**Suction-side pool cleaner**

**Who it is for**
- Owners of garden pools who want the floor and walls cleaned without vacuuming by hand.
- It has no power supply of its own. The pool's filter pump draws water through a hose, and that must move the head and carry off the dirt.
- We sell it under our own brand through pool shops and have it made under contract. Shops and owners must be able to fit spares.

**What it must do**
- Crawl over floor and walls, and turn by itself.
- Pick up sand, silt and small leaves.
- Keep the hose from winding up.

**Supply and connection**
- The pump can spare 1.5 L/s, at up to 0.3 bar of suction.
- The hose is standard corrugated EVA: 43 mm over the ribs, 39 mm between them, 35 mm bore, 5 mm rib pitch. Twelve 1 m sections make up the full length.
- The hose comes off the head by hand.

**Limits**
- Footprint of the head: 500 by 500 mm at most.
- Mass of the head, dry and without hose: 2 kg at most.
- Water depth: 3 m.

**Loads**
- 60 N at the grip, when the head is lifted off the floor against the suction.
- 60 N along the hose, when somebody pulls the head in by it.

**Environment**
- Chlorinated water and full sun.
- Concrete, tile and soft vinyl liners. Nothing hard may scratch a liner.

**Service**
- The part that the water works comes out without a tool, so that leaves can be cleared.
- Everything that wears on the floor can be changed with one screwdriver.

**Volume and cost**
- 40,000 a year.
- Factory cost of the head: 45 euros at most, without the hose and with tooling counted apart.

# The design

### What 0.3 bar has to pay for

The pump offers 0.3 bar × 1.5 L/s = 45 W of water power, but the hose takes a large share. At 1.2 L/s the water runs at 1.25 m/s in the 35 mm bore. With a friction factor of 0.05, 12 m of hose costs about 0.13 bar. That leaves 0.17 bar for the head, or 20 W.

A turbine with gears and tracks could crawl on 20 W. It needs shafts, reduction and bearings in gritty water, and its blades stand in the way of leaves. The 45 euro limit speaks against it.

The hose also holds 11.5 kg of moving water. A soft tube valve that snaps shut stops this column, and each stop jerks the head toward the hose. One rubber piece replaces the drive, so I take the valve.

### Four sheets on the floor

The head needs a wide skirt to hold suction. One round sheet could bend up at one wall, but in a corner it would have to fold about two lines at once and buckle. Four separate sheets each fold about their own line. They are 3 mm TPU, which resists abrasion and is soft on a liner. The front sheet has eight fins that curve up to about 29 mm and lead the head over low edges.

The skirt measures about 448 mm across and 355 mm from fins to rear edge. The sheets' roots lie in a 3 mm gap between the chassis and a foot plate, and hang on posts. Eight screws release the foot and all four sheets.

Under the throat sits a TPU footpad with eight channels, about 600 mm² in all. It is fully worn after 2.6 mm, which leaves 3 mm of channel height, but should be changed after 1.5 mm. Eight dimples in its treads vanish then.

### A body that tilts about one axis only

The outlet pipe leans forward at 40° to the floor, so 77 % of each jerk acts forward. A ball joint under the body would let the pipe fall in any direction, and the head would lose its heading. A rigid body keeps the heading, but a 5 N side pull at the neck's first pivot, 218 mm up, tips it with 1.1 N·m. The estimated 3 N weight in water, at half the width, resists with only 0.7 N·m.

I use a hinge that runs fore and aft, 52 mm above the floor, with 30° each way. Until the body meets its stop, the side pull acts at hinge height, with 0.26 N·m. At the stop it acts 196 mm up, with 1.0 N·m, which the weight alone can't resist. Whether suction makes up the rest must be worked out; if not, the ballast has to grow.

The body ends in a 57 mm barrel that rolls over the throat. Its 32 mm mouth stays inside the sealing bead at full tilt: the edge reaches 25.8 mm from the centre and the bead starts at 26.5 mm. A fork in the barrel moves a small rudder through about 36° each way. Its blade can touch the floor in a cove, so it is soft TPU, pulled over an acetal hub. A bead on the hub keeps the blade on, and the tiller keeps it from turning.

Foam in the body's back and a foam ring on the hose right the body. Two steel blocks keep the base down. Each is 31.75 × 34 × 15.9 mm, or 137 g. They are sawn from stainless 316 bar, which needs no tool of its own and doesn't stain the pool.

### The valve and its cassette

The diaphragm is a 55 Shore A tube with a 26 mm bore, flattened to 25 × 12.4 mm at the waist. At 1.2 L/s the water passes the waist's 243 mm² at 4.9 m/s, so its pressure falls by ½ρv² = 0.12 bar and draws the lips together. Two harder TPU ribs open it again. I expect pulsing to start near 1.2 L/s.

The outer pipe shuts the valve in its chamber by a 30° bayonet. The neck swivels endlessly on this pipe, so a twisted hose can unwind. Squeezing two thumb tabs locks the swivel, and the neck itself then turns the bayonet.

### A neck that doesn't pump

A rubber bellows would be the cheap flexible joint. At 0.3 bar its 35 mm bore pulls the ends together with 29 N, and every pulse would shorten it and soak up the stroke. Instead, two pairs of trunnions, 24 mm apart and a quarter turn from each other, bend 22° each. A straight 60 N pull puts 30 N on each 5 mm trunnion, about 3 MPa in a 2.2 mm ear.

Four equal soft faces seal and cushion this joint, and two equal end rings carry the ears. The repeats save tools.

### Where 60 N goes

With the hose at its steepest, about 71°, a 60 N pull acts at the neck 139 mm ahead of the front bearing. The bearings are 107 mm apart. The front one takes about 100 N upward and the rear one 43 N downward. Two spars in the chassis tie the front bearing's nose to the rear wall. I estimate 21 MPa and 1.6 mm of rise there.

At the grip, 60 N × 120 mm over two legs gives 3.6 N·m each, about 23 MPa in the grooved 8 × 15.5 mm section. Polypropylene yields near 30 MPa, too close for repeated lifting. The handle is acetal, at about 60 MPa.

### Materials and moulds

At 40,000 a year nearly every piece is injection moulded.

- **ASA** for chassis, foot, covers, shells, barrel and chamber. It stands sun and can be solvent-cemented, which joins chamber to barrel.
- **Acetal** where pieces run or snap: front bearing, rear journal, the rudder's hub and tiller, end rings, latch ring.
- **Polypropylene** for the pipes and the handle's mounts.
- **TPE** for the diaphragm, the saddle seal and the joint's faces.

Walls are mostly 2 to 3 mm with draft. Covers and discs draw straight. The barrel needs slides for bore, mouth and journal. The hose cuff is HDPE, moulded over the hose's last three ribs.

Bought parts are the hose, one 40 × 2 mm O-ring, three washers and 26 tapping screws of one size, 3.5 × 9.5 mm. There is no cable; the only line is the hose.

### Assembly and service

Cement the chamber to the barrel, close the shells round chamber and float, then add mounts, wing and bearings. Lay the body in the chassis, fit the covers over the ballast and screw from below. Turn it over for discs, foot and rudder. Handle, valve cassette, neck and hose follow. The neck's ring snaps are closed on a bench press.

The owner squeezes the tabs, turns the neck 30° and pulls the valve out. The footpad pulls off its barbs by hand.

### Check against the brief

- **Footprint:** met, about 448 × 355 mm on the floor where 500 × 500 is allowed, and under 490 mm long over the neck with the hose off.
- **Mass:** estimated at 1.7 of 2 kg with a short length of hose; to be weighed.
- **Supply:** to be tested. At 1.2 L/s I estimate 0.03 bar in the footpad, 0.10 in barrel, valve and pipe, and 0.13 in the hose: 0.26 of 0.3 bar. A fully worn pad loses nearly four times as much, about 0.34 bar in all, and pulsing may stop. The pad should be changed before that, so the dimples in its treads are 1.5 mm deep and vanish in time. The pad then takes 0.03 × (5.6 / 4.1)² = 0.06 bar, which makes 0.29 in all. That is close to the limit and rests on estimates, so pulsing must also be tested on a pad worn by 1.5 mm.
- **60 N at the grip:** the handle holds by estimate, at 23 MPa; its latches and mounts are to be tested. Fingers go round bar and scoop together, so comfort is to be tested.
- **60 N on the hose:** strength to be tested. The 21 MPa holds for a pull at 71°; a plumb pull puts at least 60 × 246 / 107 = 138 N on the front bearing, or about 29 MPa, where ASA yields near 45. A sideways one loads the joint's ears, which I have yet to work out. Above about 26 N the barrel lifts off its seal and suction drops until the pull ends. This stays open: the spars must be over twice as stiff, for a plumb pull over three times, or the buyer has to say whether suction may drop while the head is hauled in.
- **Floor, walls, turning and pick-up:** to be tested. The rudder only trims the course. In a cove tighter than roughly 0.4 m radius it touches before a new pad does; on a fully worn pad this starts at about 1.7 m. The floats right the body with about 0.06 N·m against 0.03 to 0.05 N·m of seal drag, which is a thin margin; if the body sticks, the floats must grow.
- **3 m depth:** to be tested. Only the foam can be squeezed, and its lost lift must be set against that margin; the rest floods.
- **Liner:** met on a flat floor, where the rudder clears by 0.8 mm on a worn pad: 3.7 − 2.6 − 0.3 mm of play. If it also tips forward in its play, about 0.3 mm is left. In coves the rudder can touch, and one of bare acetal would miss the need. The soft blade covers the hub's end by 1.2 mm, and the screw's steel head lies just as deep. When a cove pushes the blade up through its 0.3 mm of play, the head still lies 0.9 mm above its underside, so a new blade meets the need there too. Wear uses up that depth, so the blade needs a wear mark, which isn't in the model yet. In a cove that curves sideways, tighter than about 0.4 m radius, or 0.6 m on a fully worn pad, the side sheets touch first and have to keep the foot's hard ribs and screw heads off the liner. This is to be tested.
- **Hose:** the cuff fits the given ribs. Opening the twist lock by hand is to be tested, as each lug has to force its way past a stiff rise in its slot.
- **Winding up:** to be tested. The swivel turns without end, but its friction under suction decides how much twist stays in the hose.
- **Chlorine and sun:** to be tested. ASA stands the sun; acetal and polypropylene must be ordered in UV-stabilised grades, and acetal's ageing in chlorine is the main doubt. If it cracks, its pieces need another plastic.
- **Service:** met for the valve and the wearing pieces. The valve needs no tool, and discs and rudder need one screwdriver. Among other spares, barrel and chamber have to be sold as one, and the neck's collars with their ring snaps closed. Whether shops and owners can part the remaining snaps is to be tested.
- **Volume:** moulding suits 40,000 a year.
- **Cost:** not costed; material, moulding and assembly must be added up against the 45 euros before release. The valve in place of a drive, repeated joint pieces, one screw size and sawn ballast serve it.

design.py (build123d, millimetres) builds the pieces and their assembly, and ends with product, the parts list, where each made piece names the folder of its shop programs. Its other words: bodies: what moves as one, the first standing still; joins: how the copies of a body hold; joints: a tree, each at 0 in the pose drawn; holds_by: the pair that keeps a setting, or hand, or load; stops: copies that meet at the end of a range; followers: pushed along until they touch; order: each copy with the way it comes from, and how far; show: about six seconds of the product at work; pushed: stays until it is moved on; bends: pressed aside as the other moves; limbs: a latch, tab or flap that bends as part of its piece; yearly: how many are made in a year; spec: the ratings, loads, sizes and flows of such a product; turn: leaves its place by turning; drives: what moves each axis. Part 1 of 3:

FILE: design.py
"""Suction-side pool cleaner with four discs, a tilting body and a diaphragm valve."""
import functools
import math
from bisect import bisect
from itertools import accumulate

from build123d import *


# The hub cap is at the rear (-y); the cleaner travels toward the fins (+y).
WALL = 2.5
PLAY = 0.15  # a side, in running fits
AXIS_Z = 52  # the tilt axis runs fore and aft at this height
TILT, TILT_RANGE = 5, 30  # as it stands, and each way from upright
PIPE_Y, PIPE_SLOPE = 16, 40  # where the pipe leaves the tilt axis, and its angle to the floor
SWIVEL, LATCH_TURN = -46, -8
BEND = 22  # each half of the flexible joint, as it stands; also the most that it bends

# Tapping screws ISO 7049 ST3.5
SCREW_D, SCREW_L = 3.5, 9.5
PILOT_R, CLEAR_R, BOSS_R, HEAD_ROOM_R = 1.4, 1.95, 3.5, 3.9

# Discs: profiles are (radius, height of the upper face, blend) about a centre on the y axis
SHEET = 3
ROOT_Z = 18  # the roots lie between the foot and the chassis
FRONT_CENTRE, FRONT_R, FRONT_SPREAD = -45, 171, 47
FRONT_PROFILE = [(60, ROOT_Z), (92, ROOT_Z, 3), (103, 5.2, 6), (FRONT_R, SHEET)]
FINS, FIN_PITCH, FIN_T, FIN_TIP = 8, 12.2, 2.8, (208.3, 28.2)
FIN_UPPER = [(158, 2.6), (170, 7.5), (183, 17.5), (197, 25.5), (208, 29)]
FIN_LOWER = [(208.5, 27.5), (203, 16), (193, 7.5), (181, 3.5), (169, 1)]
REAR_CENTRE = 110
REAR_PROFILE = [(110, ROOT_Z), (156, ROOT_Z, 4), (175, 7.4, 12), (325, SHEET)]
REAR_EDGE = [(0, -164), (30, -167), (57, -176), (78, -187), (93, -192), (109, -187), (131, -170)]
REAR_ROOT = [(126, -122), (68, -62), (68, -14), (24, -14), (20, -29)]
RIDGE_Y, RIDGE_L, RIDGE_H, RIDGE_R = -116, 78, 4.2, 22
SIDE_CENTRE = -40
SIDE_PROFILE = [(20, 12.6), (100, 10.3), (195, 6.4, 200), (231, SHEET)]
PANEL_PROFILE = [(140, 8.2), (165, 8.5), (195, 7.1), (225, 4.6), (225, 2.6), (195, 5)]
SIDE_RIM = [(128, 79), (150, 76), (177, 66), (203, 49), (219, 26), (224, -6), (220, -42), (209, -82), (187, -123), (158, -156), (129, -177), (111, -184), (105, -182.5), (101, -178)]
SIDE_REAR = [(101, -178), (89, -156), (69, -126), (45, -101), (22, -83)]
SIDE_EAR = [(22, -83), (17.5, -76), (23, -70), (44, -65.5), (64, -59), (72, -49)]
SIDE_ROOT = [(72, 24), (78, 28), (78, 46), (101, 52)]
SIDE_PANEL = [(112, 56), (147, 58), (176, 50), (196, 34), (205, 6), (204, -26), (197, -61), (186, -91), (176, -100), (166, -95), (136, -61)]
SLOTS = [(69, -97, -127), (85, -113, -131), (98, -130, -138), (108, -146, -147)]  # middle, and the way that the point faces
SLOT_L, SLOT_W = 16, 6
LUGS = [(165, 63, 82), (204, 41, 45)]  # middle, and the way that each faces
LUG_L, LUG_W, LUG_H = 15, 7, 6.5
DISC_FLEX, SIDE_FOLD, FRONT_FOLD, REAR_FOLD = 45, 120, 94, -100  # how far the discs bend up at a wall, and where
COLLAR_ROWS = [(3, -62, 113, 49, 24), (10.5, -44, 101.5, 47, 14), (ROOT_Z, -34, 97.5, 45.5, 9)]  # height, rear, side, front, corner

# Base
FLOOR_Z = ROOT_Z + WALL
PLATE_Z = ROOT_Z - SHEET - WALL  # underside of the foot
FOOT_PLAN = [(0, -44), (40, -38, 60), (66, -29, 20), (93.5, -29, 6), (93.5, 42, 6), (80, 42, 4), (72, 13, 4), (50, 30, 60), (24, 43, 30)]
THROAT_Y, THROAT_R, MOUTH_R = 15, 22, 16
PAD_R, PAD_H, PAD_CHANNELS, CHANNEL_W, CHANNEL_H = 37, 7.6, 8, 13, 5.6
PAD_SEAT_R, PAD_BARB, PAD_BARBS = 24.3, 0.7, 4
MARK_R, MARK_H = 2, 1.5  # dimples in the treads; the pad is due when they vanish
BARREL_R, BARREL_REAR, BARREL_FRONT = 28.5, -22.5, 46
SEAL_GAP, SEAL_T, SEAL_BITE, SEAL_R, SEAL_FLANGE_R = 0.5, 1, 0.4, 27.4, 25.2  # the saddle seal
COVER_SCREWS = [(52, 17), (84, -20)]
HUB_SCREW, NOSE_SCREW = (31, -29), (7.2, 77.6)
CORNER_SCREW, CORNER_R = (87, 36), 8.5
FRONT_POST, REAR_POST, SIDE_POST = (42, 24), (45, -28.5), (84, 0.5)  # under the chassis
DISC_POSTS = [FRONT_POST, REAR_POST, SIDE_POST, CORNER_SCREW]
POST_END, POST_TOP, NEST_H = 14, 24.2, 2.5
NOSE_Y, NOSE_L, NOSE_R, JOURNAL_R = 70, 12, 9.5, 6  # front bearing
STUB_R, PLUG_Y, PLUG_R, PLUG_END, PLUG_FLANGE = 10, -12.5, 26.2, -4.5, 2  # rear journal
BARB_Y, BARB_W, BARB_H, BARB_TURN, GUSSETS = -19, 4, 0.6, 38, 6
KEEL_T, KEEL_FRONT, JOURNAL_FROM = 3, 56, 61  # the keel carries the front journal and stops the tilt
STRIKER_R, STRIKER_W, STRIKER_T, STOP_Y, STOP_Z, TIE_Z = 29.7, 10, 3.8, 47.8, 35, 33
RUDDER_Y, RUDDER_L, RUDDER_HORN, RUDDER_T, TILLER, PIN_R, PIN_TOP = -39.5, 18.5, 14, 3, 23, 2.5, 31.5
PAD_WEAR, RUDDER_Z = 2.6, 3.7  # the rudder clears the floor on a worn pad
RUDDER_HUB_R, RUDDER_RING_R, RUDDER_SOLE = 6.2, 7.7, 1.2  # the soft blade's ring goes round the hub, and its sole under it
PIVOT_END, WASHER_R, WASHER_T = 8.6, 4.5, 0.8  # the rudder's post ends on an ISO 7089 M4 washer
BALLAST_AT, BALLAST_W, BALLAST_L, BALLAST_H, BALLAST_PLAY = (58.5, -6), 31.75, 34, 15.875, 0.4  # 1 1/4 x 5/8 inch bar under each cover
COVER_T = 2.8
COVER_X = (22, 45, 65, 85, 108)
COVER_ROWS = [(-52, (45, 42, 36.5, 30, 23)), (-22, (50, 48, 43.5, 37, 28.5)), (5, (52, 51, 47.5, 41.5, 32.5)), (32, (53, 52.5, 49, 43, 33.5)), (62, (52, 51.5, 48, 42, 32.5))]
COVER_PLAN = [(27.5, -43), (70, -42, 150), (100, -46, 9), (101, 0, 200), (97, 31, 6), (62, 40, 80), (45.6, 42.4, 3), (43.8, 26, 60), (29.8, -20, 20)]
CHASSIS_PLAN = [(0, -42, 400), (50, -39, 300), (95, -32, 6), (96, 29, 5), (60, 36, 60), (32, 42, 10), (15, 86, 9)]
NOSE_WALL_Z = 30
SPAR, SPAR_T, SPAR_Z = [(29.2, 45), (38, -38.4)], 2.4, 34.5  # from the nose's root to the rear wall
DRAIN, DRAIN_R = (38, -2), 1.5  # for the bays outside the spars
HUB_Y, HUB_L, HUB_LIP_R, HUB_WEB, HUB_PIPS, CAP_R, CAP_H = -25, 24, 23.5, -40, 6, 19.5, 6
BADGE_R, BADGE_T = 13, 0.4

# Body: rows are y, half width, bottom, height of the widest line, top, fullness above and below
BODY_ROWS = [(-24, 24, 26, 54, 87, 1.7, 2), (-10, 27.5, 25, 60, 106, 1.7, 2), (10, 32, 25, 70, 127, 1.75, 1.9), (40, 38.5, 30, 88, 144, 1.9, 1.8), (68, 40.5, 44, 104, 157, 2, 2),
             (98, 39.5, 76, 125, 174, 2.1, 2.2), (130, 35.5, 104, 150, 195, 2.2, 2.2), (160, 31, 135, 175, 214, 2.2, 2.2), (190, 27, 167, 199, 232, 2.2, 2.2)]
BACK = [(-30, 85), (-13, 109), (11, 132), (39, 147.5), (64, 155.5), (95, 158.5), (135, 157), (195, 152)]  # y, z along the spine and the deck
SPINE = [(-34, 9), (-10, 6.5), (25, 4.8), (50, 5.5), (66, 9), (84, 16)]  # y, half width
OPENING_Y, OPENING_L, OPENING_W = 136, 71, 53
SHOULDER_Y, SHOULDER_X, SHOULDER_Z = 65.5, 32, 155
TOP_SCREW, BELLY_SCREW, SIDE_SCREW = (75, 144), (137, 117.6), (72, 106)  # y, z
SIDE_BOSS_X = 33
FLOAT_STUD = (38, 122)
SADDLE_RIBS = (52, 98)  # along the pipe
FLOAT = [(-9, 82.5, 3), (14, 82.5, 10), (63, 125, 4), (63, 149, 3), (-9, 149)]  # y, z

# Wing: heights of its upper face
WING_T, WING_LIP = 3, 4.8
WING_X = (0, 14, 30, 48, 75, 98, 110, 122)
WING_ROWS = [(-52, (85, 83, 76.5, 79.5, 84.5, 86.5, 84, 73.5)), (-25, (87, 85, 79, 81, 86.5, 89, 86.5, 76)), (5, (85, 84, 82.5, 84, 89, 92, 89.5, 79)), (35, (86, 86, 86, 87, 91, 94, 92, 82)),
             (65, (90.5, 90.5, 90.5, 91, 93, 96, 94, 85)), (95, (99,) * 8), (125, (113,) * 8), (155, (133,) * 8), (192, (158,) * 8)]
WING_REAR = [(0, -39), (30, -40), (65, -42), (98, -45)]
WING_TIP = [(110, -41), (116, -28), (117, -8), (115, 14), (104, 33), (82, 59), (61, 89), (45, 123), (33, 154), (19, 175), (0, 182)]
WING_HOLE = [(0, -31), (10, -30), (23, -21), (35, 1), (41, 30), (40.4, 60), (37.3, 90), (29, 120), (19.4, 146), (9, 163), (0, 168)]
WING_RIBS = [((36, 142), (46, 98)), ((53, 100), (54, 74)), ((74, 40), (79, 2)), ((101, 28), (103, -30))]  # from, to
WING_BEAD, WING_BEAD_TO = 2.6, 42  # round the hole's rear
NOSE_TAB, TAIL_TAB, TAIL_STUD = (159.5, 140.2, 14, 2.6), (-24.3, 81.95, 14, 1.9), (-27.2, 6, 2.4)  # y of the tip, z, width, thickness; y, width, height

# Handle
MOUNT_X, MOUNT_OUT, BAND_Y, BAND_L, BAND_Z, BAND_H = 41.5, 46.5, 69, 21, 127, 28
FOOT_Z = 92  # the legs stand on the wing here
LEG = [(70, BAND_Z + 2), (65, 112, 40), (46, FOOT_Z), (72, FOOT_Z), (86.5, 108, 30), (89, BAND_Z + 2)]  # y, z
WING_SCREW, WING_PAD, WING_SQUEEZE, BIG_WASHER_R, BIG_WASHER_T = (45.6, 59), 6.4, 0.3, 6, 1  # on an ISO 7093 M4 washer
TANG_L, TANG_W, TANG_T, HEEL_Z, FINGER_L, FINGER_T, BARB_Z, BARB_OUT = 14, 15.3, 7.9, 133.3, 11, 2, 133.2, 1  # the handle's ends
LATCH_Z = 137
ARCH = [(39.3, 79, 155, 8.2, 15.5), (39, 74.5, 167.5, 8.2, 15.5), (37.5, 63, 182.5, 8.1, 15.5), (35.5, 44, 196.5, 8, 15), (32.5, 20, 208.5, 8, 14.5), (28, -4, 216, 8, 14), (21.5, -23, 220, 8, 14.5), (11.5, -36.5, 221, 8.5, 15), (0, -41.5, 221, 9, 15)]  # x, y, z, width, depth
TANG_FRONT = ARCH[0][1] + TANG_W / 2
MOUNT_SCREW = (ARCH[0][0], 76.5)  # x, y, down through the socket's floor
ARCH_PULL = 35  # its mould opens this far from upright
GROOVE_W, GROOVE_ROOF, GROOVE_RIB = 2.1, 4, 3  # cored from below, and ribbed against twisting
VANE_T, VANE_RAKE, VANE_Z, VANE_FRONT, VANE_RIM = 2.2, 18, 212.5, 52, 6
VANE_PLAN = [(0, -40.1), (8, -36.1), (16.2, -24), (23, -5), (28, 16.5), (31, 38), (33.5, 62)]
VANE_X = (0, 12, 24, 38)
VANE_ROWS = [(-50, (226.5, 226, 224, 219)), (-22, (229.5, 228, 224, 217)), (4, (226.5, 224.5, 220, 211)), (30, (217.5, 215.5, 210.5, 200.5)), (58, (200, 198, 193, 183))]
VANE_EDGE = [(-90, 194), (-60, 194), (-30, 191.5), (0, 192.5), (30, 190), (60, 181), (90, 172)]  # y, z of the skirt's lower edge
VANE_RIBS = [(4.5, -38.2, -65), (12.6, -29.5, -31), (20.6, -11.6, -17)]  # x, y, and the way that each faces
VANE_LUG = (25.5, 4, 213.1, 18)  # x, y, z, length

# Valve, along the pipe from the tilt axis
SEAT, CHAMBER_TOP, CHAMBER_R, CHAMBER_DRAFT, CHAMBER_TOP_R = 20, 129, 21, 0.62, 25.4
FLANGE_T, FLANGE_BEAD, VALVE_L, VALVE_R, VALVE_T, WAIST, WAIST_AT = 3, 0.25, 83, 13, 2, 6.5, 36
HOOD_L, HOOD_T, CEMENT = 8, 1.8, 0.04  # the chamber's lap over the barrel, and the gap for solvent cement
KEY_W, KEY_H = 4, 6.5
SOCKET_R, RING_BORE, RING_H = 13.75, 15.95, 5
CAGE_FROM, CAGE_TO, CAGE_R = 2.4, 69, 17.8
LIP_ROOT, LIP_CLOSE = 12, 13
INNER_FROM, INNER_TO, INNER_R, INNER_SHOULDER_R, SPIDER, SPIDER_T, END_PLAY = 90, 186, 14, 15.8, 105, 3, 0.8
PIPE_R, PIPE_TOP, PIPE_FROM, PIPE_FOOT_R, PIPE_FOOT_BORE = 18.5, 212, SPIDER + SPIDER_T + END_PLAY, 21.85, 18.7
PIPE_STEP = CHAMBER_TOP + 3.5  # the foot stands out of the chamber, and is gated there
PEG_AT, PEG_W, PEG_H, PEG_OUT, PEG_TURN = 121.5, 7, 4, 24.5, 30  # the bayonet that locks the cassette
DETENT_H, DETENT_ARM, DETENT_SLIT = 1.1, 2.6, 1.3
RIM_FROM, RIM_BORE, RIM_R = 124.2, 25, 27  # the band that bridges the bayonet's slots, so that the hose can't prise the mouth open
RELIEF_FROM, RELIEF = 113.8, 0.5  # the bore widens here, so that the O-ring passes the bayonet's slots unsqueezed
ORING_D, ORING_CORD, ORING_AT, GLAND_R, GLAND_W = 40, 2, 111.9, 20.3, 2.8  # O-ring 40 x 2, squeezed by 15 %

# Neck
SLEEVE_FROM, SLEEVE_R, COLLAR_H, SEAM, NECK_R, BELL_R = 176, 21, 26, 243, 30.5, 27.8
DIMPLES, SEAM_GAP = 6, 1.6
LATCH_L, LATCH_W, LATCH_R, CATCH_TO = 36, 24, 23.2, 19
TOOTH_W, TOOTH_L, TOOTH_R, TOOTH_SEAT, TAB_ROOM = 4.4, 8, 18.9, 1.3, 1  # the swivel's lock
PIVOT, HOOP_L = 15, 24  # from a collar's seam to the nearer pivot, and from pivot to pivot
GABLE, GABLE_GAP, GABLE_BLEND, FACE_T = 10.5, 0.3, 40, 2  # the rings' faces fall away from each pivot, and meet at the full bend
ZIGZAGS, ZIGZAG_H, ZIGZAG_STEP = 6, 2.6, 0.3
BALL_R, BALL_BORE, BALL_TIP = 16.5, 12.3, 10.2
TRUNNION_R, TRUNNION_ROOT_R, EAR_X, EAR_T, EAR_R = 2.5, 3.2, 19.3, 2.2, 5.5
TRUNNION_RAMP, RAMP_ANGLE = 1.2, 30  # the lead-in that spreads the ears
LIP_AT, LIP_BITE, SEAT_AT, SEAT_R, BOOT_L, BOOT_GRIP, BOOT_BEAD = 4.4, 0.2, 6.4, 17.4, 10.8, 0.2, 0.5  # the joint seal, from its pivot
TOP_COLLAR_H, SPIGOT_R, SPIGOT_L, LUG_AT, LOCK_TURN, CUFF_L, CUFF_TURN = 17, 18, 22, 11, 24, 41, -133
HOSE_D, HOSE_ROOT_D, HOSE_BORE, HOSE_PITCH, HOSE_RIBS, HOSE_BEND, HOSE_IN = 43, 39, 35, 5, 40, 430, 15
HOSE_TURN = -90
CUFF_R, CUFF_SCALLOPS, CUFF_PAD_R = 26.3, 6, 9.5
RING_RIB, RING_L, RING_R = 30, 28, 31  # the hose float


# ---------------------------------------------------------------- sketches and bodies

ACROSS = Plane((0, 0, AXIS_Z), (1, 0, 0), (0, 1, 0)).location  # its z is the tilt axis, its y points down
PIPE = Location((0, PIPE_Y, AXIS_Z), (PIPE_SLOPE - 90, 0, 0))  # its z runs up the pipe
THROAT = Location((0, THROAT_Y, 0))
FLIP = Rot(180, 0, 0)
X, Y = (1, 0, 0), (0, 1, 0)


def tan(degrees):
    return math.tan(math.radians(degrees))


def polygon(corners, plane=Plane.XY):
    """A face through corners (u, v), or (u, v, radius)."""
    points, edges, ends = [Vector(*c[:2]) for c in corners], [], []
    for k, c in enumerate(corners):
        p = points[k]
        if len(c) > 2:
            a, b = (points[k - 1] - p).normalized(), (points[(k + 1) % len(points)] - p).normalized()
            half = math.radians(a.get_angle(b)) / 2
            ends.append((p + a * (c[2] / math.tan(half)), p + (a + b).normalized() * (c[2] / math.sin(half) - c[2]), p + b * (c[2] / math.tan(half))))
        else:
            ends.append((p,))
    for this, following in zip(ends, ends[1:] + ends[:1]):
        edges += [Edge.make_three_point_arc(*this)] if len(this) > 1 else []
        edges.append(Edge.make_line(this[-1], following[0]))
    return plane * Face(Wire(edges))


def contour(*runs, plane=Plane.XY):
    """A face bounded by smooth runs of points, with straight lines between the runs."""
    edges = []
    for run, following in zip(runs, runs[1:] + runs[:1]):
        edges += [Edge.make_spline([Vector(*p) for p in run])] if len(run) > 1 else []
        edges += [Edge.make_line(run[-1], following[0])] if run[-1] != following[0] else []
    return plane * Face(Wire(edges))


def loop(points):
    return Face(Wire([Edge.make_spline([Vector(*p) for p in points], periodic=True)]))


def corners_of(points):
    return [[p] for p in points]


def across(half):
    """The points of a right half, with those of the left half before them."""
    return [(-p[0], *p[1:]) for p in half[::-1] if p[0]] + list(half)


def both(places):
    return [(side * x, y) for x, y in places for side in (1, -1)]


def inset(corners, by):
    """The corners of a polygon whose sides have moved inward."""
    points = [Vector(*c[:2]) for c in corners]
    hand = math.copysign(1, sum(a.cross(b).Z for a, b in zip(points, points[1:] + points[:1])))
    moved = []
    for k, p in enumerate(points):
        a, b = (p - points[k - 1]).normalized(), (points[(k + 1) % len(points)] - p).normalized()
        q = p + Vector(-a.Y - b.Y, a.X + b.X) * (hand * by / (1 + a.dot(b)))
        moved.append((q.X, q.Y, *[max(r - by * math.copysign(1, hand * a.cross(b).Z), 0.3) for r in corners[k][2:]]))
    return moved


def oblong(u, v, length, width, radius=None):
    """The corners of a rectangle about (u, v)."""
    return [(u + i * length / 2, v + j * width / 2, *([radius] if radius else [])) for i, j in ((-1, -1), (1, -1), (1, 1), (-1, 1))]


def prism(face, start, end, way=(0, 0, 1)):
    return Solid.extrude(face.translate(Vector(way) * start), Vector(way) * (end - start))


def tapered(corners, start, end, draft, plane=Plane.XY):
    """A prism whose sides lean in from start to end by the draft."""
    ends = ((corners, start), (inset(corners, abs(end - start) * tan(draft)), end))
    return Solid.make_loft([polygon(c, plane.offset(at)).outer_wire() for c, at in ends], ruled=True)


def turned(profile, at=Location()):
    """The solid of a profile of (radius, height) about the z axis of at."""
    return Solid.revolve(polygon(profile, Plane.XZ), 360, Axis.Z).moved(at)


def post(r, start, end, at=Location(), draft=0.0):
    """A round post along z whose radius shrinks from start to end by the draft."""
    return turned([(0, start), (r, start), (r - abs(end - start) * tan(draft), end), (0, end)], at)


def pilot(start, end, at):
    """The cored hole for a tapping screw that enters at start."""
    return post(PILOT_R + 0.05, start, end, at, 0.7)


def along_x(place, side=1):
    """The place of a post that lies across the body at (y, z)."""
    return Plane((0, *place), Y, (side, 0, 0)).location


def blend(rows, count):
    """Rows at even steps of their first number, on smooth curves through the given ones."""
    rates = [[(v - u) / (b[0] - a[0]) for u, v in zip(a, b)] for a, b in zip(rows, rows[1:])]
    slopes = [rates[0], *([2 * p * q / (p + q) if p * q > 0 else 0 for p, q in zip(a, b)] for a, b in zip(rates, rates[1:])), rates[-1]]
    out = []
    for i in range(count):
        at = rows[0][0] + (rows[-1][0] - rows[0][0]) * i / (count - 1)
        k = min(bisect([r[0] for r in rows], at), len(rows) - 1) - 1
        h = rows[k + 1][0] - rows[k][0]
        t = (at - rows[k][0]) / h
        out.append([(1 + 2 * t) * (1 - t) ** 2 * a + t * (1 - t) ** 2 * h * p + t * t * (3 - 2 * t) * b + t * t * (t - 1) * h * q for a, b, p, q in zip(rows[k], rows[k + 1], slopes[k], slopes[k + 1])])
    return out


def relief(xs, rows, down=0.0, bottom=-30):
    """All that lies under a smooth surface, given by its heights at xs in rows along y and lowered by down."""
    wires = []
    for y, heights in rows:
        top = [Vector(x, y, z - down) for x, z in zip(xs, heights)]
        corners = [top[-1], Vector(xs[-1], y, bottom), Vector(xs[0], y, bottom), top[0]]
        wires.append(Wire([Edge.make_spline(top, parameters=[float(x) for x in xs]), *(Edge.make_line(a, b) for a, b in zip(corners, corners[1:]))]))
    return Solid.make_loft(wires)


def even_relief(xs, rows, down=0.0):
    """The same for a surface whose left half mirrors its right."""
    return relief([-x for x in xs[:0:-1]] + list(xs), [(y, list(heights[:0:-1]) + list(heights)) for y, heights in rows], down)


def dished(profile, centre, down=0.0, bottom=-30):
    """All that lies under a disc's profile, lowered by down."""
    top = [(p[0], p[1] - down, *p[2:]) for p in profile]
    return turned([(0, bottom), (0, top[0][1]), *top[1 if top[0][1] == top[1][1] else 0:], (top[-1][0], bottom)], Location((0, centre, 0)))


def height_on(profile, centre, x, y):
    r = math.hypot(x, y - centre)
    a, b = next((a, b) for a, b in zip(profile, profile[1:]) if r <= b[0])
    return a[1] + (b[1] - a[1]) * (r - a[0]) / (b[0] - a[0])


def mirrored(part):
    with BuildPart() as other:
        add(part)
        mirror(about=Plane.YZ, mode=Mode.REPLACE)
    return other.part


# ---------------------------------------------------------------- discs

def make_front_disc():
    edge = [(r * math.sin(math.radians(FRONT_SPREAD)), FRONT_CENTRE + r * math.cos(math.radians(FRONT_SPREAD))) for r in (107, FRONT_R + 9)]
    plan = across([(22, 41, 8), (36, 7, 4), (69, 7, 3), (69, 25), *edge, (edge[1][0], 140)])
    rim = len(plan) // 2
    chord = Plane((0, FRONT_R, SHEET / 2), X, (0, FIN_TIP[0] - FRONT_R, FIN_TIP[1] - SHEET / 2))
    blade = polygon([(FIN_T / 2, 0), (0.7, 16), (-0.7, 16), (-FIN_T / 2, 0), (-0.7, -16), (0.7, -16)], chord)
    fin = prism(contour(FIN_UPPER, FIN_LOWER, plane=Plane.YZ), -FIN_T, FIN_T, X) & prism(blade, -20, 55, chord.z_dir)
    rib = prism(polygon([(110, 3.8), (110, 5.4), (168, 4.1), (168, 2)], Plane.YZ), -0.6, 0.6, X)
    with BuildPart() as disc:
        add(dished(FRONT_PROFILE, FRONT_CENTRE))
        add(dished([*FRONT_PROFILE, (FRONT_R + 5, SHEET)], FRONT_CENTRE, SHEET, -40), mode=Mode.SUBTRACT)
        add(prism(polygon(plan[rim:] + plan[:rim]), -1, 30), mode=Mode.INTERSECT)
        with Locations([Location((0, FRONT_CENTRE, 0), (k - (FINS - 1) / 2) * FIN_PITCH) for k in range(FINS)]):
            add(fin.fuse(rib))
        with Locations(both([FRONT_POST, COVER_SCREWS[0]])):
            Cylinder(BOSS_R + PLAY, 60, mode=Mode.SUBTRACT)  # over the chassis's posts and the screws' heads
    return disc.part


def rear_relief(down, bottom=-50):
    """The rear disc's surface, with the ridge that leads water to the rudder."""
    slope = math.degrees(math.atan2(REAR_PROFILE[2][1] - REAR_PROFILE[3][1], REAR_PROFILE[3][0] - REAR_PROFILE[2][0]))
    r, half, sag = RIDGE_R - down, RIDGE_L * 0.65, RIDGE_H * 1.3 ** 2
    arc = Edge.make_three_point_arc((r - sag, 0, -half), (r, 0, 0), (r - sag, 0, half))
    spindle = Solid.revolve(Face(Wire([arc, *Wire.make_polygon([arc @ 1, (0, 0, half), (0, 0, -half), arc @ 0], close=False).edges()])), 360, Axis.Z)
    at = Location((0, RIDGE_Y, height_on(REAR_PROFILE, REAR_CENTRE, 0, RIDGE_Y) + RIDGE_H - RIDGE_R), (slope - 90, 0, 0))
    return dished(REAR_PROFILE, REAR_CENTRE, down, bottom).fuse(spindle.moved(at))


def make_rear_disc():
    with BuildPart() as disc:
        add(rear_relief(0))
        add(prism(contour(across(REAR_EDGE), *corners_of(REAR_ROOT + [(-x, y) for x, y in REAR_ROOT[::-1]])), -1, 30), mode=Mode.INTERSECT)
        add(rear_relief(SHEET), mode=Mode.SUBTRACT)
        with Locations(*both([REAR_POST, HUB_SCREW]), (0, RUDDER_Y)):
            Cylinder(BOSS_R + PLAY, 60, mode=Mode.SUBTRACT)  # over the posts and the screws' heads
    return disc.part


def side_relief(down):
    """A side disc's surface, with the raised collar at its root."""
    wires = [polygon([(50, rear + down), (side - down, rear + down, r - down), (side - down, front - down, r - down), (50, front - down)], Plane.XY.offset(z - down * (0.5 if z < ROOT_Z else 1))).outer_wire() for z, rear, side, front, r in COLLAR_ROWS]
    return dished(SIDE_PROFILE, SIDE_CENTRE, down).fuse(Solid.make_loft(wires))


@functools.cache
def make_side_disc_right():
    panel = turned(PANEL_PROFILE, Location((0, SIDE_CENTRE, 0)))
    lug = Solid.make_loft([Wire.make_ellipse(l / 2, w / 2, Plane((x, 0, z))) for x, z, l, w in ((0, -0.8, LUG_L, LUG_W), (2, LUG_H / 2, LUG_L * 0.72, LUG_W * 0.85), (4, LUG_H, LUG_W * 0.85, LUG_W * 0.65))])
    drop = contour([(SLOT_L / 2, 0.5), (0, SLOT_W * 0.45), (-SLOT_L * 0.3, SLOT_W * 0.45), (-SLOT_L / 2, 0), (-SLOT_L * 0.3, -SLOT_W * 0.45), (0, -SLOT_W * 0.45), (SLOT_L / 2, -0.5)])
    with BuildPart() as disc:
        add(side_relief(0))
        add(prism(contour(SIDE_RIM, SIDE_REAR, SIDE_EAR, *corners_of(SIDE_ROOT)), -1, 30), mode=Mode.INTERSECT)
        add(side_relief(SHEET), mode=Mode.SUBTRACT)
        add(panel & prism(contour(SIDE_PANEL[:8], SIDE_PANEL[7:10], SIDE_PANEL[10:], [(110, 30)]), 0, 20))
        for x, y, way in LUGS:
            at = Location((x, y, height_on(SIDE_PROFILE, SIDE_CENTRE, x, y) - 0.5), way)
            add(lug.moved(at))
            add(post(1.2, LUG_H + 1, 2, at * Location((3.6, 0, 0)), 3), mode=Mode.SUBTRACT)
        with Locations([Location((x, y, 0), way) for x, y, way in SLOTS]):
            add(prism(drop, -1, 20), mode=Mode.SUBTRACT)
        with Locations(SIDE_POST, CORNER_SCREW, COVER_SCREWS[1]):
            Cylinder(BOSS_R + PLAY, 60, mode=Mode.SUBTRACT)  # over the chassis's posts and a screw's head
    return disc.part


def make_side_disc_left():
    return mirrored(make_side_disc_right())


# ---------------------------------------------------------------- base

def tiller_slot():
    """The way of the rudder's pin through foot and chassis."""
    with BuildSketch() as slot:
        SlotArc(Edge.make_circle(TILLER, Plane((0, RUDDER_Y, 0)), 90 - 41, 90 + 41), 2 * PIN_R + 1.2)
    return prism(slot.sketch.face(), PLATE_Z - 1, FLOOR_Z + 1)


def barb_windows():
    """The room over the barbs that hold the footpad."""
    window = tapered(oblong(PAD_SEAT_R + 0.8, 0, 2, 5.4), PAD_H + 2, PLATE_Z + WALL + 0.5, -1)
    return [window.rotate(Axis.Z, 45 + k * 360 / PAD_BARBS).moved(THROAT) for k in range(PAD_BARBS)]


def make_foot():
    """The plate under the discs' roots, with the mouth."""
    top, seat = PLATE_Z + WALL, PAD_SEAT_R - 0.3
    with BuildPart() as foot:
        extrude(polygon(across(FOOT_PLAN), Plane.XY.offset(PLATE_Z)), WALL, dir=(0, 0, 1))
        add(turned([(PAD_SEAT_R + 0.05, PLATE_Z), (PAD_SEAT_R, PAD_H + 0.6), (PAD_SEAT_R - 0.4, PAD_H), (0, PAD_H), (0, PLATE_Z)], THROAT))
        with Locations(THROAT), PolarLocations(0, PAD_BARBS, start_angle=45):
            add(prism(polygon([(seat - 0.3, PAD_H + 0.2), (PAD_SEAT_R + PAD_BARB, PAD_H + 1.4), (PAD_SEAT_R + PAD_BARB, PAD_H + 2), (seat - 0.3, PAD_H + 2)], Plane.XZ), -2.5, 2.5, Y))
        add(barb_windows(), mode=Mode.SUBTRACT)
        with Locations(both(DISC_POSTS)):  # seats for the chassis's posts
            add(post(BOSS_R + 1.1, PLATE_Z, POST_END - WALL, draft=3))
            add(turned([(0, PLATE_Z - 2), (CLEAR_R + 0.05, PLATE_Z - 2), (CLEAR_R, POST_END), (BOSS_R + PLAY, POST_END), (BOSS_R + 0.5, top), (0, top)]), mode=Mode.SUBTRACT)
        for side in (1, -1):
            for y in (-6, 7):
                add(tapered(oblong(side * 61, y, 58, 1.7), PLATE_Z, PLATE_Z - 4, 1))
        add(post(THROAT_R + 0.05, PAD_H, top, THROAT, 0.6), mode=Mode.SUBTRACT)
        pivot = Location((0, RUDDER_Y, 0))
        add(turned([(0, top), (BOSS_R, top), (BOSS_R - 0.05, ROOT_Z - 0.5), (BOSS_R - 0.5, ROOT_Z), (0, ROOT_Z)], pivot))
        add(post(BOSS_R + 0.05, PLATE_Z, PIVOT_END, pivot, 0.7))
        add(pilot(PIVOT_END, ROOT_Z + 1, pivot), mode=Mode.SUBTRACT)
        add(tiller_slot(), mode=Mode.SUBTRACT)
    return foot.part


def make_footpad():
    """Stretched over the foot's barbs. Its treads may wear by PAD_WEAR, which leaves 3 mm of the channels."""
    lip, groove, top = PAD_SEAT_R - 0.45, PAD_SEAT_R + PAD_BARB + 0.15, PLATE_Z - 0.3
    with BuildPart() as pad:
        revolve(polygon([(THROAT_R + 1, 0), (PAD_R, 0, 1.5), (PAD_R, PAD_H, 0.8), (groove + 2, PAD_H), (groove + 1.7, top), (lip + 0.6, top), (lip, top - 0.8), (lip, PAD_H + 2.3), (groove, PAD_H + 2.05), (groove, PAD_H), (THROAT_R + 1, PAD_H)], Plane.XZ), Axis.Z)
        with PolarLocations(0, PAD_CHANNELS, start_angle=180 / PAD_CHANNELS):
            add(prism(polygon([(-CHANNEL_W / 2 - 0.5, -1), (CHANNEL_W / 2 + 0.5, -1), (CHANNEL_W / 2, CHANNEL_H, 1), (-CHANNEL_W / 2, CHANNEL_H, 1)], Plane.YZ), 15, 45, X), mode=Mode.SUBTRACT)
        with PolarLocations(PAD_R - 5.2, PAD_CHANNELS):
            add(post(2.9, PAD_H + 1, CHANNEL_H - 1.4, draft=3), mode=Mode.SUBTRACT)  # cores out the treads
            add(post(MARK_R, -1, MARK_H, draft=3), mode=Mode.SUBTRACT)  # wear marks
    return pad.part


def rudder_top():
    """The upper edge of the blade's tail, as (y, z); it follows the rear disc."""
    return [(-RUDDER_L, RUDDER_Z + PAD_WEAR + 1), (-9.4, PLATE_Z - 0.3)]


def rudder_core():
    """The rudder's hub and tiller before they are bored. The bead at the hub's end keeps the blade on."""
    top, end, r = PLATE_Z - 0.3, RUDDER_Z + RUDDER_SOLE, RUDDER_HUB_R
    hub = turned([(0, end), (r - 0.3, end), (r + 0.3, end + 0.9), (r + 0.3, end + 1.2), (r, end + 1.5), (r + 0.1, top), (0, top)])
    return [hub, prism(polygon([(-4.5, 0), (4.5, 0), (3.5, TILLER + 3.2, 3), (-3.5, TILLER + 3.2, 3)]), top - 3, top)]


def make_rudder():
    """About its pivot, with the tiller toward +y."""
    with BuildPart() as rudder:
        add(rudder_core())
        add(turned([(0, PLATE_Z - 1), (PIN_R + 0.12, PLATE_Z - 1), (PIN_R - 0.06, PIN_TOP - 0.7), (PIN_R - 0.7, PIN_TOP), (0, PIN_TOP)], Location((0, TILLER, 0))))
        add(post(BOSS_R + PLAY + 0.05, PLATE_Z, 4, draft=0.7), mode=Mode.SUBTRACT)
        add(post(4.85, 3, PIVOT_END + 0.3, draft=1), mode=Mode.SUBTRACT)  # room for the washer and the screw's head
    return rudder.part


def make_rudder_blade():
    """Soft, because it can touch the pool's liner in a cove; its sole keeps the hub and the screw's head off. The balanced blade is short, and its tail rises."""
    top = PLATE_Z - 0.3
    side = polygon([(RUDDER_HORN, top), (RUDDER_HORN - 0.5, RUDDER_Z, 2), (-9, RUDDER_Z, 10), (-RUDDER_L, RUDDER_Z + PAD_WEAR - 0.2), *rudder_top()], Plane.YZ)
    with BuildPart() as blade:
        add(post(RUDDER_RING_R, top - 0.3, RUDDER_Z, draft=1))
        add(prism(side, -3, 3, X) & tapered(oblong(0, 0, RUDDER_T, 3 * RUDDER_L), top - 0.3, 0, 0.75))
        add(rudder_core(), mode=Mode.SUBTRACT)  # the tiller lies between the ring's ends, and turns the blade
        add(post(4.85, 3, RUDDER_Z + RUDDER_SOLE + 1, draft=1), mode=Mode.SUBTRACT)
    return blade.part


@functools.cache
def under_cover(down):
    return relief(COVER_X, COVER_ROWS, down)


@functools.cache
def make_cover_right():
    with BuildPart() as cover:
        add(under_cover(0))
        add(prism(polygon(COVER_PLAN), 10, 70), mode=Mode.INTERSECT)
        fillet(cover.faces().sort_by(Axis.Z)[-1].edges(), 1.3)
        add(under_cover(COVER_T), mode=Mode.SUBTRACT)
        for x, y in COVER_SCREWS:  # bosses
            add(post(BOSS_R, FLOOR_Z, 60, Location((x, y, 0)), -0.6) & under_cover(1))
            add(pilot(FLOOR_Z, 60, Location((x, y, 0))) & under_cover(COVER_T + 0.5), mode=Mode.SUBTRACT)
        add(tapered(oblong(*BALLAST_AT, 1.5, 24), FLOOR_Z + BALLAST_H + BALLAST_PLAY, 60, -0.7) & under_cover(1))  # keeps the ballast down
    return cover.part


def make_cover_left():
    return mirrored(make_cover_right())


def hub_cone(grow=0.0):
    """The hub ring's outside, about the tilt axis."""
    rim = Edge.make_three_point_arc((BARREL_R - 0.2 + grow, 0, HUB_Y), (BARREL_R + grow, 0, HUB_SCREW[1]), (HUB_LIP_R + grow, 0, HUB_Y - HUB_L))
    return Solid.revolve(Face(Wire([rim, *Wire.make_polygon([rim @ 1, (0, 0, HUB_Y - HUB_L), (0, 0, HUB_Y), rim @ 0], close=False).edges()])), 360, Axis.Z)


def make_chassis():
    plan, swing = across(CHASSIS_PLAN), math.radians(TILT_RANGE)
    stop, tie = STRIKER_R * math.sin(swing) + STRIKER_W / 2 * math.cos(swing), KEEL_FRONT + 1
    nest = turned([(BOSS_R + PLAY, FLOOR_Z), (BOSS_R + 1.8, FLOOR_Z), (BOSS_R + 1.7, FLOOR_Z + NEST_H), (BOSS_R + 0.7, FLOOR_Z + NEST_H), (BOSS_R + 0.25, FLOOR_Z + NEST_H - 0.6)])
    boss = turned([(0, POST_END), (BOSS_R - 0.4, POST_END), (BOSS_R - 0.05, POST_END + 0.5), (BOSS_R, ROOT_Z), (BOSS_R + 0.3, FLOOR_Z), (BOSS_R + 0.2, POST_TOP, 2), (0, POST_TOP)])
    spar = tapered(oblong(math.dist(*SPAR) / 2, 0, math.dist(*SPAR), SPAR_T), FLOOR_Z, SPAR_Z, 0.75, Plane(SPAR[0], Vector(SPAR[1]) - Vector(SPAR[0]), (0, 0, 1)))
    above = Solid.make_box(COVER_X[-1] - COVER_X[0] - 2, 110, 70).translate((COVER_X[0] + 1, -50, 0)).cut(under_cover(COVER_T + 0.05))
    with BuildPart() as chassis:
        add(tapered(plan, ROOT_Z, 60, 0.75))
        add(tapered(inset(plan, 2.9), FLOOR_Z, 61, -0.75), mode=Mode.SUBTRACT)
        add([above, above.mirror(Plane.YZ)], mode=Mode.SUBTRACT)
        add(hub_cone(0.8).moved(ACROSS), mode=Mode.SUBTRACT)
        add(prism(polygon([(34, 70), (35, 38), (60, NOSE_WALL_Z), (100, NOSE_WALL_Z), (100, 70)], Plane.YZ), -50, 50, X) & tapered(oblong(0, 70, 93.6, 100), FLOOR_Z, 71, -1), mode=Mode.SUBTRACT)  # the nose's low sides
        add([spar, spar.mirror(Plane.YZ)])  # carry the nose with its bearing, and keep the barrel on its seal against the hose's pull
        add(post(THROAT_R + 4.8, ROOT_Z, 37, THROAT, 1).cut(post(BARREL_R + WALL, -30, 60, ACROSS)))  # saddle
        add(post(THROAT_R + 2, ROOT_Z - 1, 40, THROAT, -0.6), mode=Mode.SUBTRACT)
        for side in (1, -1):  # the keel's stops, braced to the nose's walls and tied to each other
            add(tapered(oblong(side * (stop + 1.3), (STOP_Y + tie + WALL) / 2, 2.8, tie + WALL - STOP_Y), FLOOR_Z, STOP_Z, 0.55))
            add(tapered(oblong(side * (stop + 5), STOP_Y + 2, 8, 2.2), FLOOR_Z, NOSE_WALL_Z - 0.3, 0.6))
        add(tapered(oblong(0, tie + 1.2, 2 * stop + 2, 2.2), FLOOR_Z, TIE_Z, 0.6))
        add(tapered(oblong(0, tie + 1.2, 2 * stop + 9, 2.2), FLOOR_Z, NOSE_WALL_Z - 0.3, 0.6))
        add(tapered(oblong(0, NOSE_Y + 2, 2 * NOSE_R + 8, 8, 1), FLOOR_Z, FLOOR_Z + NEST_H, 2).cut(tapered(oblong(0, NOSE_Y + 5, 2 * (NOSE_R + 2 + PLAY), 10 + 2 * PLAY), FLOOR_Z, FLOOR_Z + 4, -8)))  # locates the front bearing
        for x, y in both([BALLAST_AT]):  # the ballast's fence
            for way in (1, -1):
                add(tapered(oblong(x + way * (BALLAST_W / 2 + BALLAST_PLAY + 0.9), y, 1.8, 18), FLOOR_Z, FLOOR_Z + 6, 0.7))
                add(tapered(oblong(x + math.copysign(6, x), y + way * (BALLAST_L / 2 + BALLAST_PLAY + 0.9), 14, 1.8), FLOOR_Z, FLOOR_Z + 6, 0.7))
        with Locations([(x, y, ROOT_Z + WALL / 2) for x, y in both([CORNER_SCREW])]):
            Cylinder(CORNER_R, WALL)
        with Locations(both(DISC_POSTS)):  # the discs hang on these, and the foot is screwed to them from below
            add(boss)
            add(pilot(POST_END, POST_TOP - WALL, Location()), mode=Mode.SUBTRACT)
        with Locations(both([*COVER_SCREWS, HUB_SCREW])):
            add(nest)  # locates a boss of a cover or of the hub ring
        with Locations(both([*COVER_SCREWS, HUB_SCREW, NOSE_SCREW])):
            Cylinder(CLEAR_R, 2 * FLOOR_Z + 1, mode=Mode.SUBTRACT)
        with Locations(both([DRAIN])):
            Cylinder(DRAIN_R, 2 * FLOOR_Z + 1, mode=Mode.SUBTRACT)
        add(tiller_slot(), mode=Mode.SUBTRACT)
    return chassis.part


def make_saddle_seal():
    """Sits in the throat like a grommet, squeezed by the foot. Only the bead at the tip of its thin flap wipes the barrel, so that the body tilts freely."""
    about_barrel = lambda more: post(BARREL_R + more, -30, 60, ACROSS)
    about_throat = lambda r: post(r, ROOT_Z, 47, THROAT)
    nose = PLATE_Z + WALL - SEAL_BITE
    with BuildPart() as seal:
        add(about_barrel(SEAL_GAP + SEAL_T) & post(SEAL_R, ROOT_Z, 43.6, THROAT))
        add(about_barrel(WALL) & post(THROAT_R + 2.8, ROOT_Z, 40, THROAT))  # the shoulder on the saddle
        add(post(THROAT_R + 1.98, ROOT_Z, 38, THROAT, -0.6))
        add(turned([(0, nose), (THROAT_R + 0.9, nose), (SEAL_FLANGE_R, ROOT_Z - 1), (SEAL_FLANGE_R, ROOT_Z), (0, ROOT_Z)], THROAT))
        add(about_barrel(SEAL_GAP) & about_throat(SEAL_R - 0.9), mode=Mode.SUBTRACT)
        add(about_barrel(-SEAL_BITE), mode=Mode.SUBTRACT)
        add(post(THROAT_R, PLATE_Z - 1, 45, THROAT, -0.6), mode=Mode.SUBTRACT)
    return seal.part


def on_floor(x, y):
    """The place of an upright post on the chassis, in a piece that is drawn about the tilt axis."""
    return Plane((x, AXIS_Z - FLOOR_Z, y), X, (0, -1, 0)).location


def make_hub_ring():
    """About the tilt axis, with z forward and y down."""
    back, drop = HUB_Y - HUB_L, AXIS_Z - FLOOR_Z
    pip = turned([(0, back + 3), (1.5, back + 3, 1.2), (1.7, back + 12.5), (0, back + 12.5)], Location((25.7, 0, 0)))
    with BuildPart() as ring:
        add(hub_cone())
        with PolarLocations(0, HUB_PIPS):
            add(pip)
        for side in (1, -1):  # feet
            add(post(BOSS_R, 0, 12.5, on_floor(side * HUB_SCREW[0], HUB_SCREW[1])))
            add(prism(polygon([(side * 15, 22), (side * HUB_SCREW[0], drop - 2), (side * HUB_SCREW[0], drop - 11.5), (side * 26, 7)]), HUB_SCREW[1] - 1.25, HUB_SCREW[1] + 1.25))
            add(pilot(0, 10.5, on_floor(side * HUB_SCREW[0], HUB_SCREW[1])), mode=Mode.SUBTRACT)
        add(turned([(0, HUB_WEB), (23.8, HUB_WEB, 1), (BARREL_R - 2.2, HUB_Y), (0, HUB_Y)]), mode=Mode.SUBTRACT)
        add(turned([(0, back), (HUB_LIP_R - 1.8, back), (HUB_LIP_R - 2, HUB_WEB - WALL), (0, HUB_WEB - WALL)]), mode=Mode.SUBTRACT)
        add(post(STUB_R + 2.6, HUB_WEB, HUB_Y - 2, draft=1))  # rear bearing
        add(turned([(0, back), (CLEAR_R, back), (CLEAR_R, HUB_WEB), (STUB_R + PLAY, HUB_WEB, 0.8), (STUB_R + PLAY + 0.15, HUB_Y - 2.5), (STUB_R + 0.8, HUB_Y - 2), (0, HUB_Y - 2)]), mode=Mode.SUBTRACT)
    return ring.part


def make_hub_cap():
    back, web = HUB_Y - HUB_L, HUB_WEB - WALL
    crown = ((CAP_R - 0.15) ** 2 + (CAP_H + 1) ** 2) / (2 * (CAP_H + 1))
    with BuildPart() as cap:
        with BuildSketch(Plane.XZ):
            with BuildLine():
                dome = TangentArc((0, back - CAP_H), (CAP_R - 0.15, back + 1), tangent=(1, 0))
                Polyline(dome @ 0, (0, web), (BOSS_R - 0.2, web), (BOSS_R, back - CAP_H + 2.4), (11, back - CAP_H + 4.2), (CAP_R - 2.2, back + 2.4), (CAP_R - 2, web - 0.4), (CAP_R, web - 0.4), dome @ 1)
            make_face()
        revolve(axis=Axis.Z)
        add(post(BADGE_R, back - CAP_H - 1, back, draft=3).cut(Solid.make_sphere(crown - BADGE_T).translate((0, 0, back - CAP_H + crown))), mode=Mode.SUBTRACT)  # the badge's seat
        add(pilot(web, back - CAP_H + 2.4, Location()), mode=Mode.SUBTRACT)  # screwed from inside the ring
    return cap.part


def make_front_bearing():
    """About the tilt axis, with z forward and y down."""
    drop, front = AXIS_Z - FLOOR_Z, NOSE_Y + NOSE_L
    face = [(-NOSE_R - 2, drop), (NOSE_R + 2, drop), (NOSE_R - 0.3, -NOSE_R, NOSE_R - 0.8), (0.3 - NOSE_R, -NOSE_R, NOSE_R - 0.8)]
    pocket = across([(0, JOURNAL_R + 2.6, 6), (NOSE_R - 1.7, JOURNAL_R - 0.5), (NOSE_R - 0.9, drop - 10.5), (NOSE_SCREW[0] - 3.2, drop - 10.5), (NOSE_SCREW[0] - 3.2, drop - 2.4)])
    with BuildPart() as bearing:
        add(tapered(face, NOSE_Y, front, 0.75))
        add(tapered(pocket, NOSE_Y, front - WALL, 1), mode=Mode.SUBTRACT)
        add(prism(polygon([(drop - 11, NOSE_Y - 1), (drop - 2.4, NOSE_Y - 1), (drop - 2.5, NOSE_SCREW[1] - 3.4), (drop - 11, NOSE_SCREW[1] - 3.4)], Plane.YZ), 1 - NOSE_R, NOSE_R - 1, X), mode=Mode.SUBTRACT)
        for side in (1, -1):
            add(pilot(0, 8.5, on_floor(side * NOSE_SCREW[0], NOSE_SCREW[1])), mode=Mode.SUBTRACT)
        add(turned([(0, NOSE_Y), (JOURNAL_R + 0.8, NOSE_Y), (JOURNAL_R + PLAY + 0.09, NOSE_Y + 0.6), (JOURNAL_R + PLAY, front - WALL), (0, front - WALL)]), mode=Mode.SUBTRACT)
    return bearing.part


def plug_at(y):
    """The radius of the barrel's bore, which the rear journal fills."""
    return PLUG_R + (PLUG_END - y) * tan(0.6)


def at_barbs(shape):
    """A shape drawn at +x about the tilt axis, at each of the rear journal's barbs."""
    return [shape.rotate(Axis.Z, side * BARB_TURN - 90) for side in (1, -1)]


def barb_notches():
    """The room behind the barbs, through the rear journal's flange."""
    return at_barbs(tapered(oblong(PLUG_R + 3, 0, 6.4, BARB_W + 1), BARB_Y, HUB_Y - 1, -3).cut(post(plug_at(BARB_Y), BARB_Y + 1, HUB_Y - 2, draft=0.6)))


def pin_notch():
    """The room for the rudder's pin in the rear journal's skirt."""
    return tapered(oblong(0, PLUG_R, 2 * PIN_R + 6, 10), PLUG_Y, HUB_Y - 1, -3)


def make_rear_journal():
    """Shuts the barrel and runs in the hub ring; about the tilt axis. Suction draws its flange onto the barrel's end, and its long skirt fills the bore."""
    shoulder, end, back, inner = HUB_Y - 1.7, HUB_WEB + 3.6, BARREL_REAR - PLUG_FLANGE, PLUG_R - 2.1
    rim = [(inner + 0.2, back), (BARREL_R - 0.2, back), (BARREL_R - 0.15, BARREL_REAR), (plug_at(BARREL_REAR), BARREL_REAR), (plug_at(PLUG_END - 0.8), PLUG_END - 0.8), (PLUG_R - 0.6, PLUG_END), (inner + 0.1, PLUG_END)]
    barb = polygon([(PLUG_R - 1, BARB_Y), (plug_at(BARB_Y) + BARB_H, BARB_Y), (plug_at(BARB_Y) + BARB_H, BARB_Y + 0.5), (PLUG_R, BARB_Y + 2.6), (PLUG_R - 1, BARB_Y + 2.6)], Plane.XZ)
    with BuildPart() as journal:
        revolve(polygon([(0, end), (STUB_R - 0.6, end), (STUB_R + 0.03, end + 0.6), (STUB_R + 0.14, shoulder), (STUB_R + 2.3, shoulder), (STUB_R + 2.5, PLUG_Y, 1), (inner, PLUG_Y, 1), *rim,
                         (inner - 0.1, PLUG_Y + 2.3, 1), (STUB_R + 0.2, PLUG_Y + 2.3, 2), (STUB_R, shoulder + 2.2, 0.8), (STUB_R - 2.1, shoulder + 2.2, 0.8), (STUB_R - 2.3, end + 2, 1), (0, end + 2)], Plane.XZ), Axis.Z)
        with PolarLocations(0, GUSSETS):
            add(tapered(oblong((STUB_R + PLUG_R) / 2 + 0.1, 0, PLUG_R - STUB_R - 2.4, 1.8), PLUG_Y + 0.5, back + 0.5, 0.7))
        add(at_barbs(prism(barb, -BARB_W / 2, BARB_W / 2, Y)))
        add(barb_notches(), mode=Mode.SUBTRACT)
        add(pin_notch(), mode=Mode.SUBTRACT)
    return journal.part


# ---------------------------------------------------------------- valve

def below_lid(more=0.0):
    """All that lies under the chamber's sloping lid."""
    ridge = SEAT - WALL + more
    return prism(polygon([(0, ridge), (50, ridge - 50 * tan(0.7)), (50, -90), (-50, -90), (-50, ridge - 50 * tan(0.7))], Plane.XZ), -90, 90, Y).moved(PIPE)


def drum(grow=0.0):
    """The barrel's outside, before its front is cut to the slope."""
    plan = [(-40, BARREL_REAR), (40, BARREL_REAR), (40, BARREL_FRONT - 0.3), (0, BARREL_FRONT + 0.5), (-40, BARREL_FRONT - 0.3)]
    return post(BARREL_R + grow, BARREL_REAR - 1, BARREL_FRONT + 2, ACROSS) & prism(polygon(plan), 0, 90)


def barrel_room():
    """The barrel's bore, with the fork that steers the rudder."""
    neck, flare, front = PIN_R / math.cos(math.radians(TILT_RANGE)) + 0.15, 3 * tan(TILT_RANGE + 3), BARREL_FRONT - WALL
    fork = tapered(across([(neck + flare, BARREL_R - 4.2), (neck, BARREL_R - 1.2), (neck + flare, BARREL_R + 1.8)]), PLUG_Y - 0.5, BARREL_REAR, -0.55).moved(ACROSS)
    bore = turned([(0, BARREL_REAR), (plug_at(BARREL_REAR) + 0.4, BARREL_REAR), (plug_at(BARREL_REAR + 0.8), BARREL_REAR + 0.8), (plug_at(front), front), (0, front)], ACROSS)
    return bore.fuse(fork)

def make_barrel():
    """Rolls in the saddle with its mouth over the throat. Its keel cradles the chamber, and ends in the striker that stops the tilt."""
    end, low, root = NOSE_Y + NOSE_L - WALL - 2 * PLAY, AXIS_Z - STRIKER_R, BARREL_FRONT - 1
    cradle = [point(PIPE, 0, bore_at(at) + WALL + CEMENT, at)[1:] for at in (SEAT + 28, SEAT + 3)]
    keel = polygon([(root, low + 1), (KEEL_FRONT - 0.5, low + 1), (KEEL_FRONT - 0.5, STOP_Z + 0.5, 3), (cradle[0][0], AXIS_Z - 9, 4), *cradle, (cradle[1][0], AXIS_Z - 11), (root, AXIS_Z - 11)], Plane.YZ)
    striker = polygon(across([(0, low - 0.1), (STRIKER_W / 2, low), (STRIKER_W / 2 + STRIKER_T * tan(TILT_RANGE), low + STRIKER_T), (0, low + STRIKER_T + 0.15)]), Plane.XZ)
    flange = [(root, AXIS_Z - 11), (root + 3, AXIS_Z - 11), (JOURNAL_FROM + 1, AXIS_Z + 1.5), (JOURNAL_FROM + 4, AXIS_Z + 1.5), (JOURNAL_FROM + 4, AXIS_Z), (root + 4, AXIS_Z - 13.8), (root, AXIS_Z - 13.8)]
    with BuildPart() as barrel:
        add(drum() & below_lid())
        add(prism(keel, -KEEL_T / 2, KEEL_T / 2, X))
        add(prism(striker, root - 1, KEEL_FRONT + 1, Y) & prism(polygon(across([(0, root - 0.2), (10, root)]) + across([(0, KEEL_FRONT + 0.1), (10, KEEL_FRONT - 0.1)])[::-1]), 0, 40))
        for side in (1, -1):  # braces the keel sideways
            add(tapered(flange, 0, side * 10, 0.7, Plane.YZ) & prism(polygon(across([(9, root - 1), (9, JOURNAL_FROM - 5), (JOURNAL_R - 0.8, JOURNAL_FROM + 4.5)])), 0, 90))
        add(turned([(0, JOURNAL_FROM - 0.5), (JOURNAL_R, JOURNAL_FROM), (JOURNAL_R, end - 0.6), (JOURNAL_R - 0.6, end), (0, end)], ACROSS))
        add(post(JOURNAL_R - 2.4, end, JOURNAL_FROM + 2, ACROSS, 0.6), mode=Mode.SUBTRACT)
        add(barrel_room(), mode=Mode.SUBTRACT)
        for side in (1, -1):  # for the rear journal's barbs; under the shells, and clear of the seal's track
            add(tapered(oblong(BARB_Y + 1.3, AXIS_Z + (PLUG_R + 0.4) * math.cos(math.radians(BARB_TURN)), 3, BARB_W), side * 10, side * 30, -0.6, Plane.YZ), mode=Mode.SUBTRACT)
        add(post(MOUTH_R + 0.15, AXIS_Z - BARREL_R - 1, AXIS_Z - 15, THROAT, 1), mode=Mode.SUBTRACT)
    return barrel.part


def bore_at(along):
    """The chamber's radius inside."""
    return CHAMBER_R + (along - SEAT) * tan(CHAMBER_DRAFT)


def chamber_mouth():
    """The top of the bore, as (radius, height)."""
    return [(bore_at(at) + more, at) for at, more in ((RELIEF_FROM, 0), (RELIEF_FROM + 1.4, RELIEF), (CHAMBER_TOP - 1.2, RELIEF), (CHAMBER_TOP, RELIEF + 0.4))]


def bayonet_slot():
    """The way of the outer pipe's peg, seen from the side. It clicks over a detent on a springy arm, and the lock needs no preload."""
    reach, half = (PEG_OUT - 0.8) * math.sin(math.radians(PEG_TURN / 2)), PEG_W / 2 + 0.4
    low, high, tip = PEG_AT - PEG_H / 2 - 0.2, PEG_AT + PEG_H / 2 + 0.2, half - reach - 0.2
    under, entry = low - DETENT_ARM, reach + half + 0.2
    arm = [(tip + 3.9, low), (tip + 1.9, low + DETENT_H), (tip + 1.4, low + DETENT_H), (tip, low), (tip, under), (entry, under, 0.5), (entry, under - DETENT_SLIT, 0.5), (tip - DETENT_SLIT, under - DETENT_SLIT, 0.8), (tip - DETENT_SLIT, low)]
    return [(entry + 0.8, CHAMBER_TOP + 1), (entry, high), (entry, low, 1), *arm, (-reach - half, low, 1), (-reach - half, high, 1), (reach - half - 0.2, high, 0.8), (reach - half - 1, CHAMBER_TOP + 1)]


def make_chamber():
    """Along the pipe: the tube that holds the diaphragm. Its lid is cemented onto the barrel's rim, and its hood laps over the barrel: 1400 mm2 of seam."""
    base, local = SEAT - WALL, PIPE.inverse()
    lid = drum().moved(local) & turned([(0, base - 1), (70, base - 1), (70, SEAT - 0.8), (0, SEAT + 1.2)]) & post(600, 0, 30, Pos(0, CHAMBER_TOP_R - 600))
    hood = (drum(HOOD_T) & Solid.make_box(80, 80, 40).translate((-40, -20, AXIS_Z + 1))).moved(local) & turned([(0, base - HOOD_L), (70, base - HOOD_L), (70, SEAT - 0.8), (0, SEAT + 1.2)])
    with BuildPart() as chamber:
        revolve(polygon([(0, base), (bore_at(base) + WALL, base), (bore_at(PIPE_FROM) + WALL, PIPE_FROM), (CHAMBER_TOP_R, PIPE_FROM + 3), (CHAMBER_TOP_R, CHAMBER_TOP), (0, CHAMBER_TOP)], Plane.XZ), Axis.Z)
        add([lid, hood])
        add((post(BARREL_R + CEMENT, BARREL_REAR, 2 * BARREL_FRONT, ACROSS) & below_lid(CEMENT)).moved(local), mode=Mode.SUBTRACT)
        for side in (1, -1):
            add(post(BOSS_R + 0.2, CHAMBER_R, SIDE_BOSS_X, local * along_x(SIDE_SCREW, side), 1))
            add(pilot(SIDE_BOSS_X, SIDE_BOSS_X - 9, local * along_x(SIDE_SCREW, side)), mode=Mode.SUBTRACT)
        revolve(polygon([(0, base - 1), (VALVE_R - 0.15, base - 1), (VALVE_R, SEAT), (CHAMBER_R, SEAT), *chamber_mouth(), (0, CHAMBER_TOP)], Plane.XZ), Axis.Z, mode=Mode.SUBTRACT)
        with PolarLocations(0, 2):
            add(tapered(bayonet_slot(), 19, 28, -0.6, Plane.YZ), mode=Mode.SUBTRACT)
        revolve(polygon([(RIM_BORE, RIM_FROM), (RIM_R, RIM_FROM + 0.6), (RIM_R, CHAMBER_TOP - 0.4), (RIM_R - 0.4, CHAMBER_TOP), (RIM_BORE + 0.1, CHAMBER_TOP)], Plane.XZ), Axis.Z)
    return chamber.part
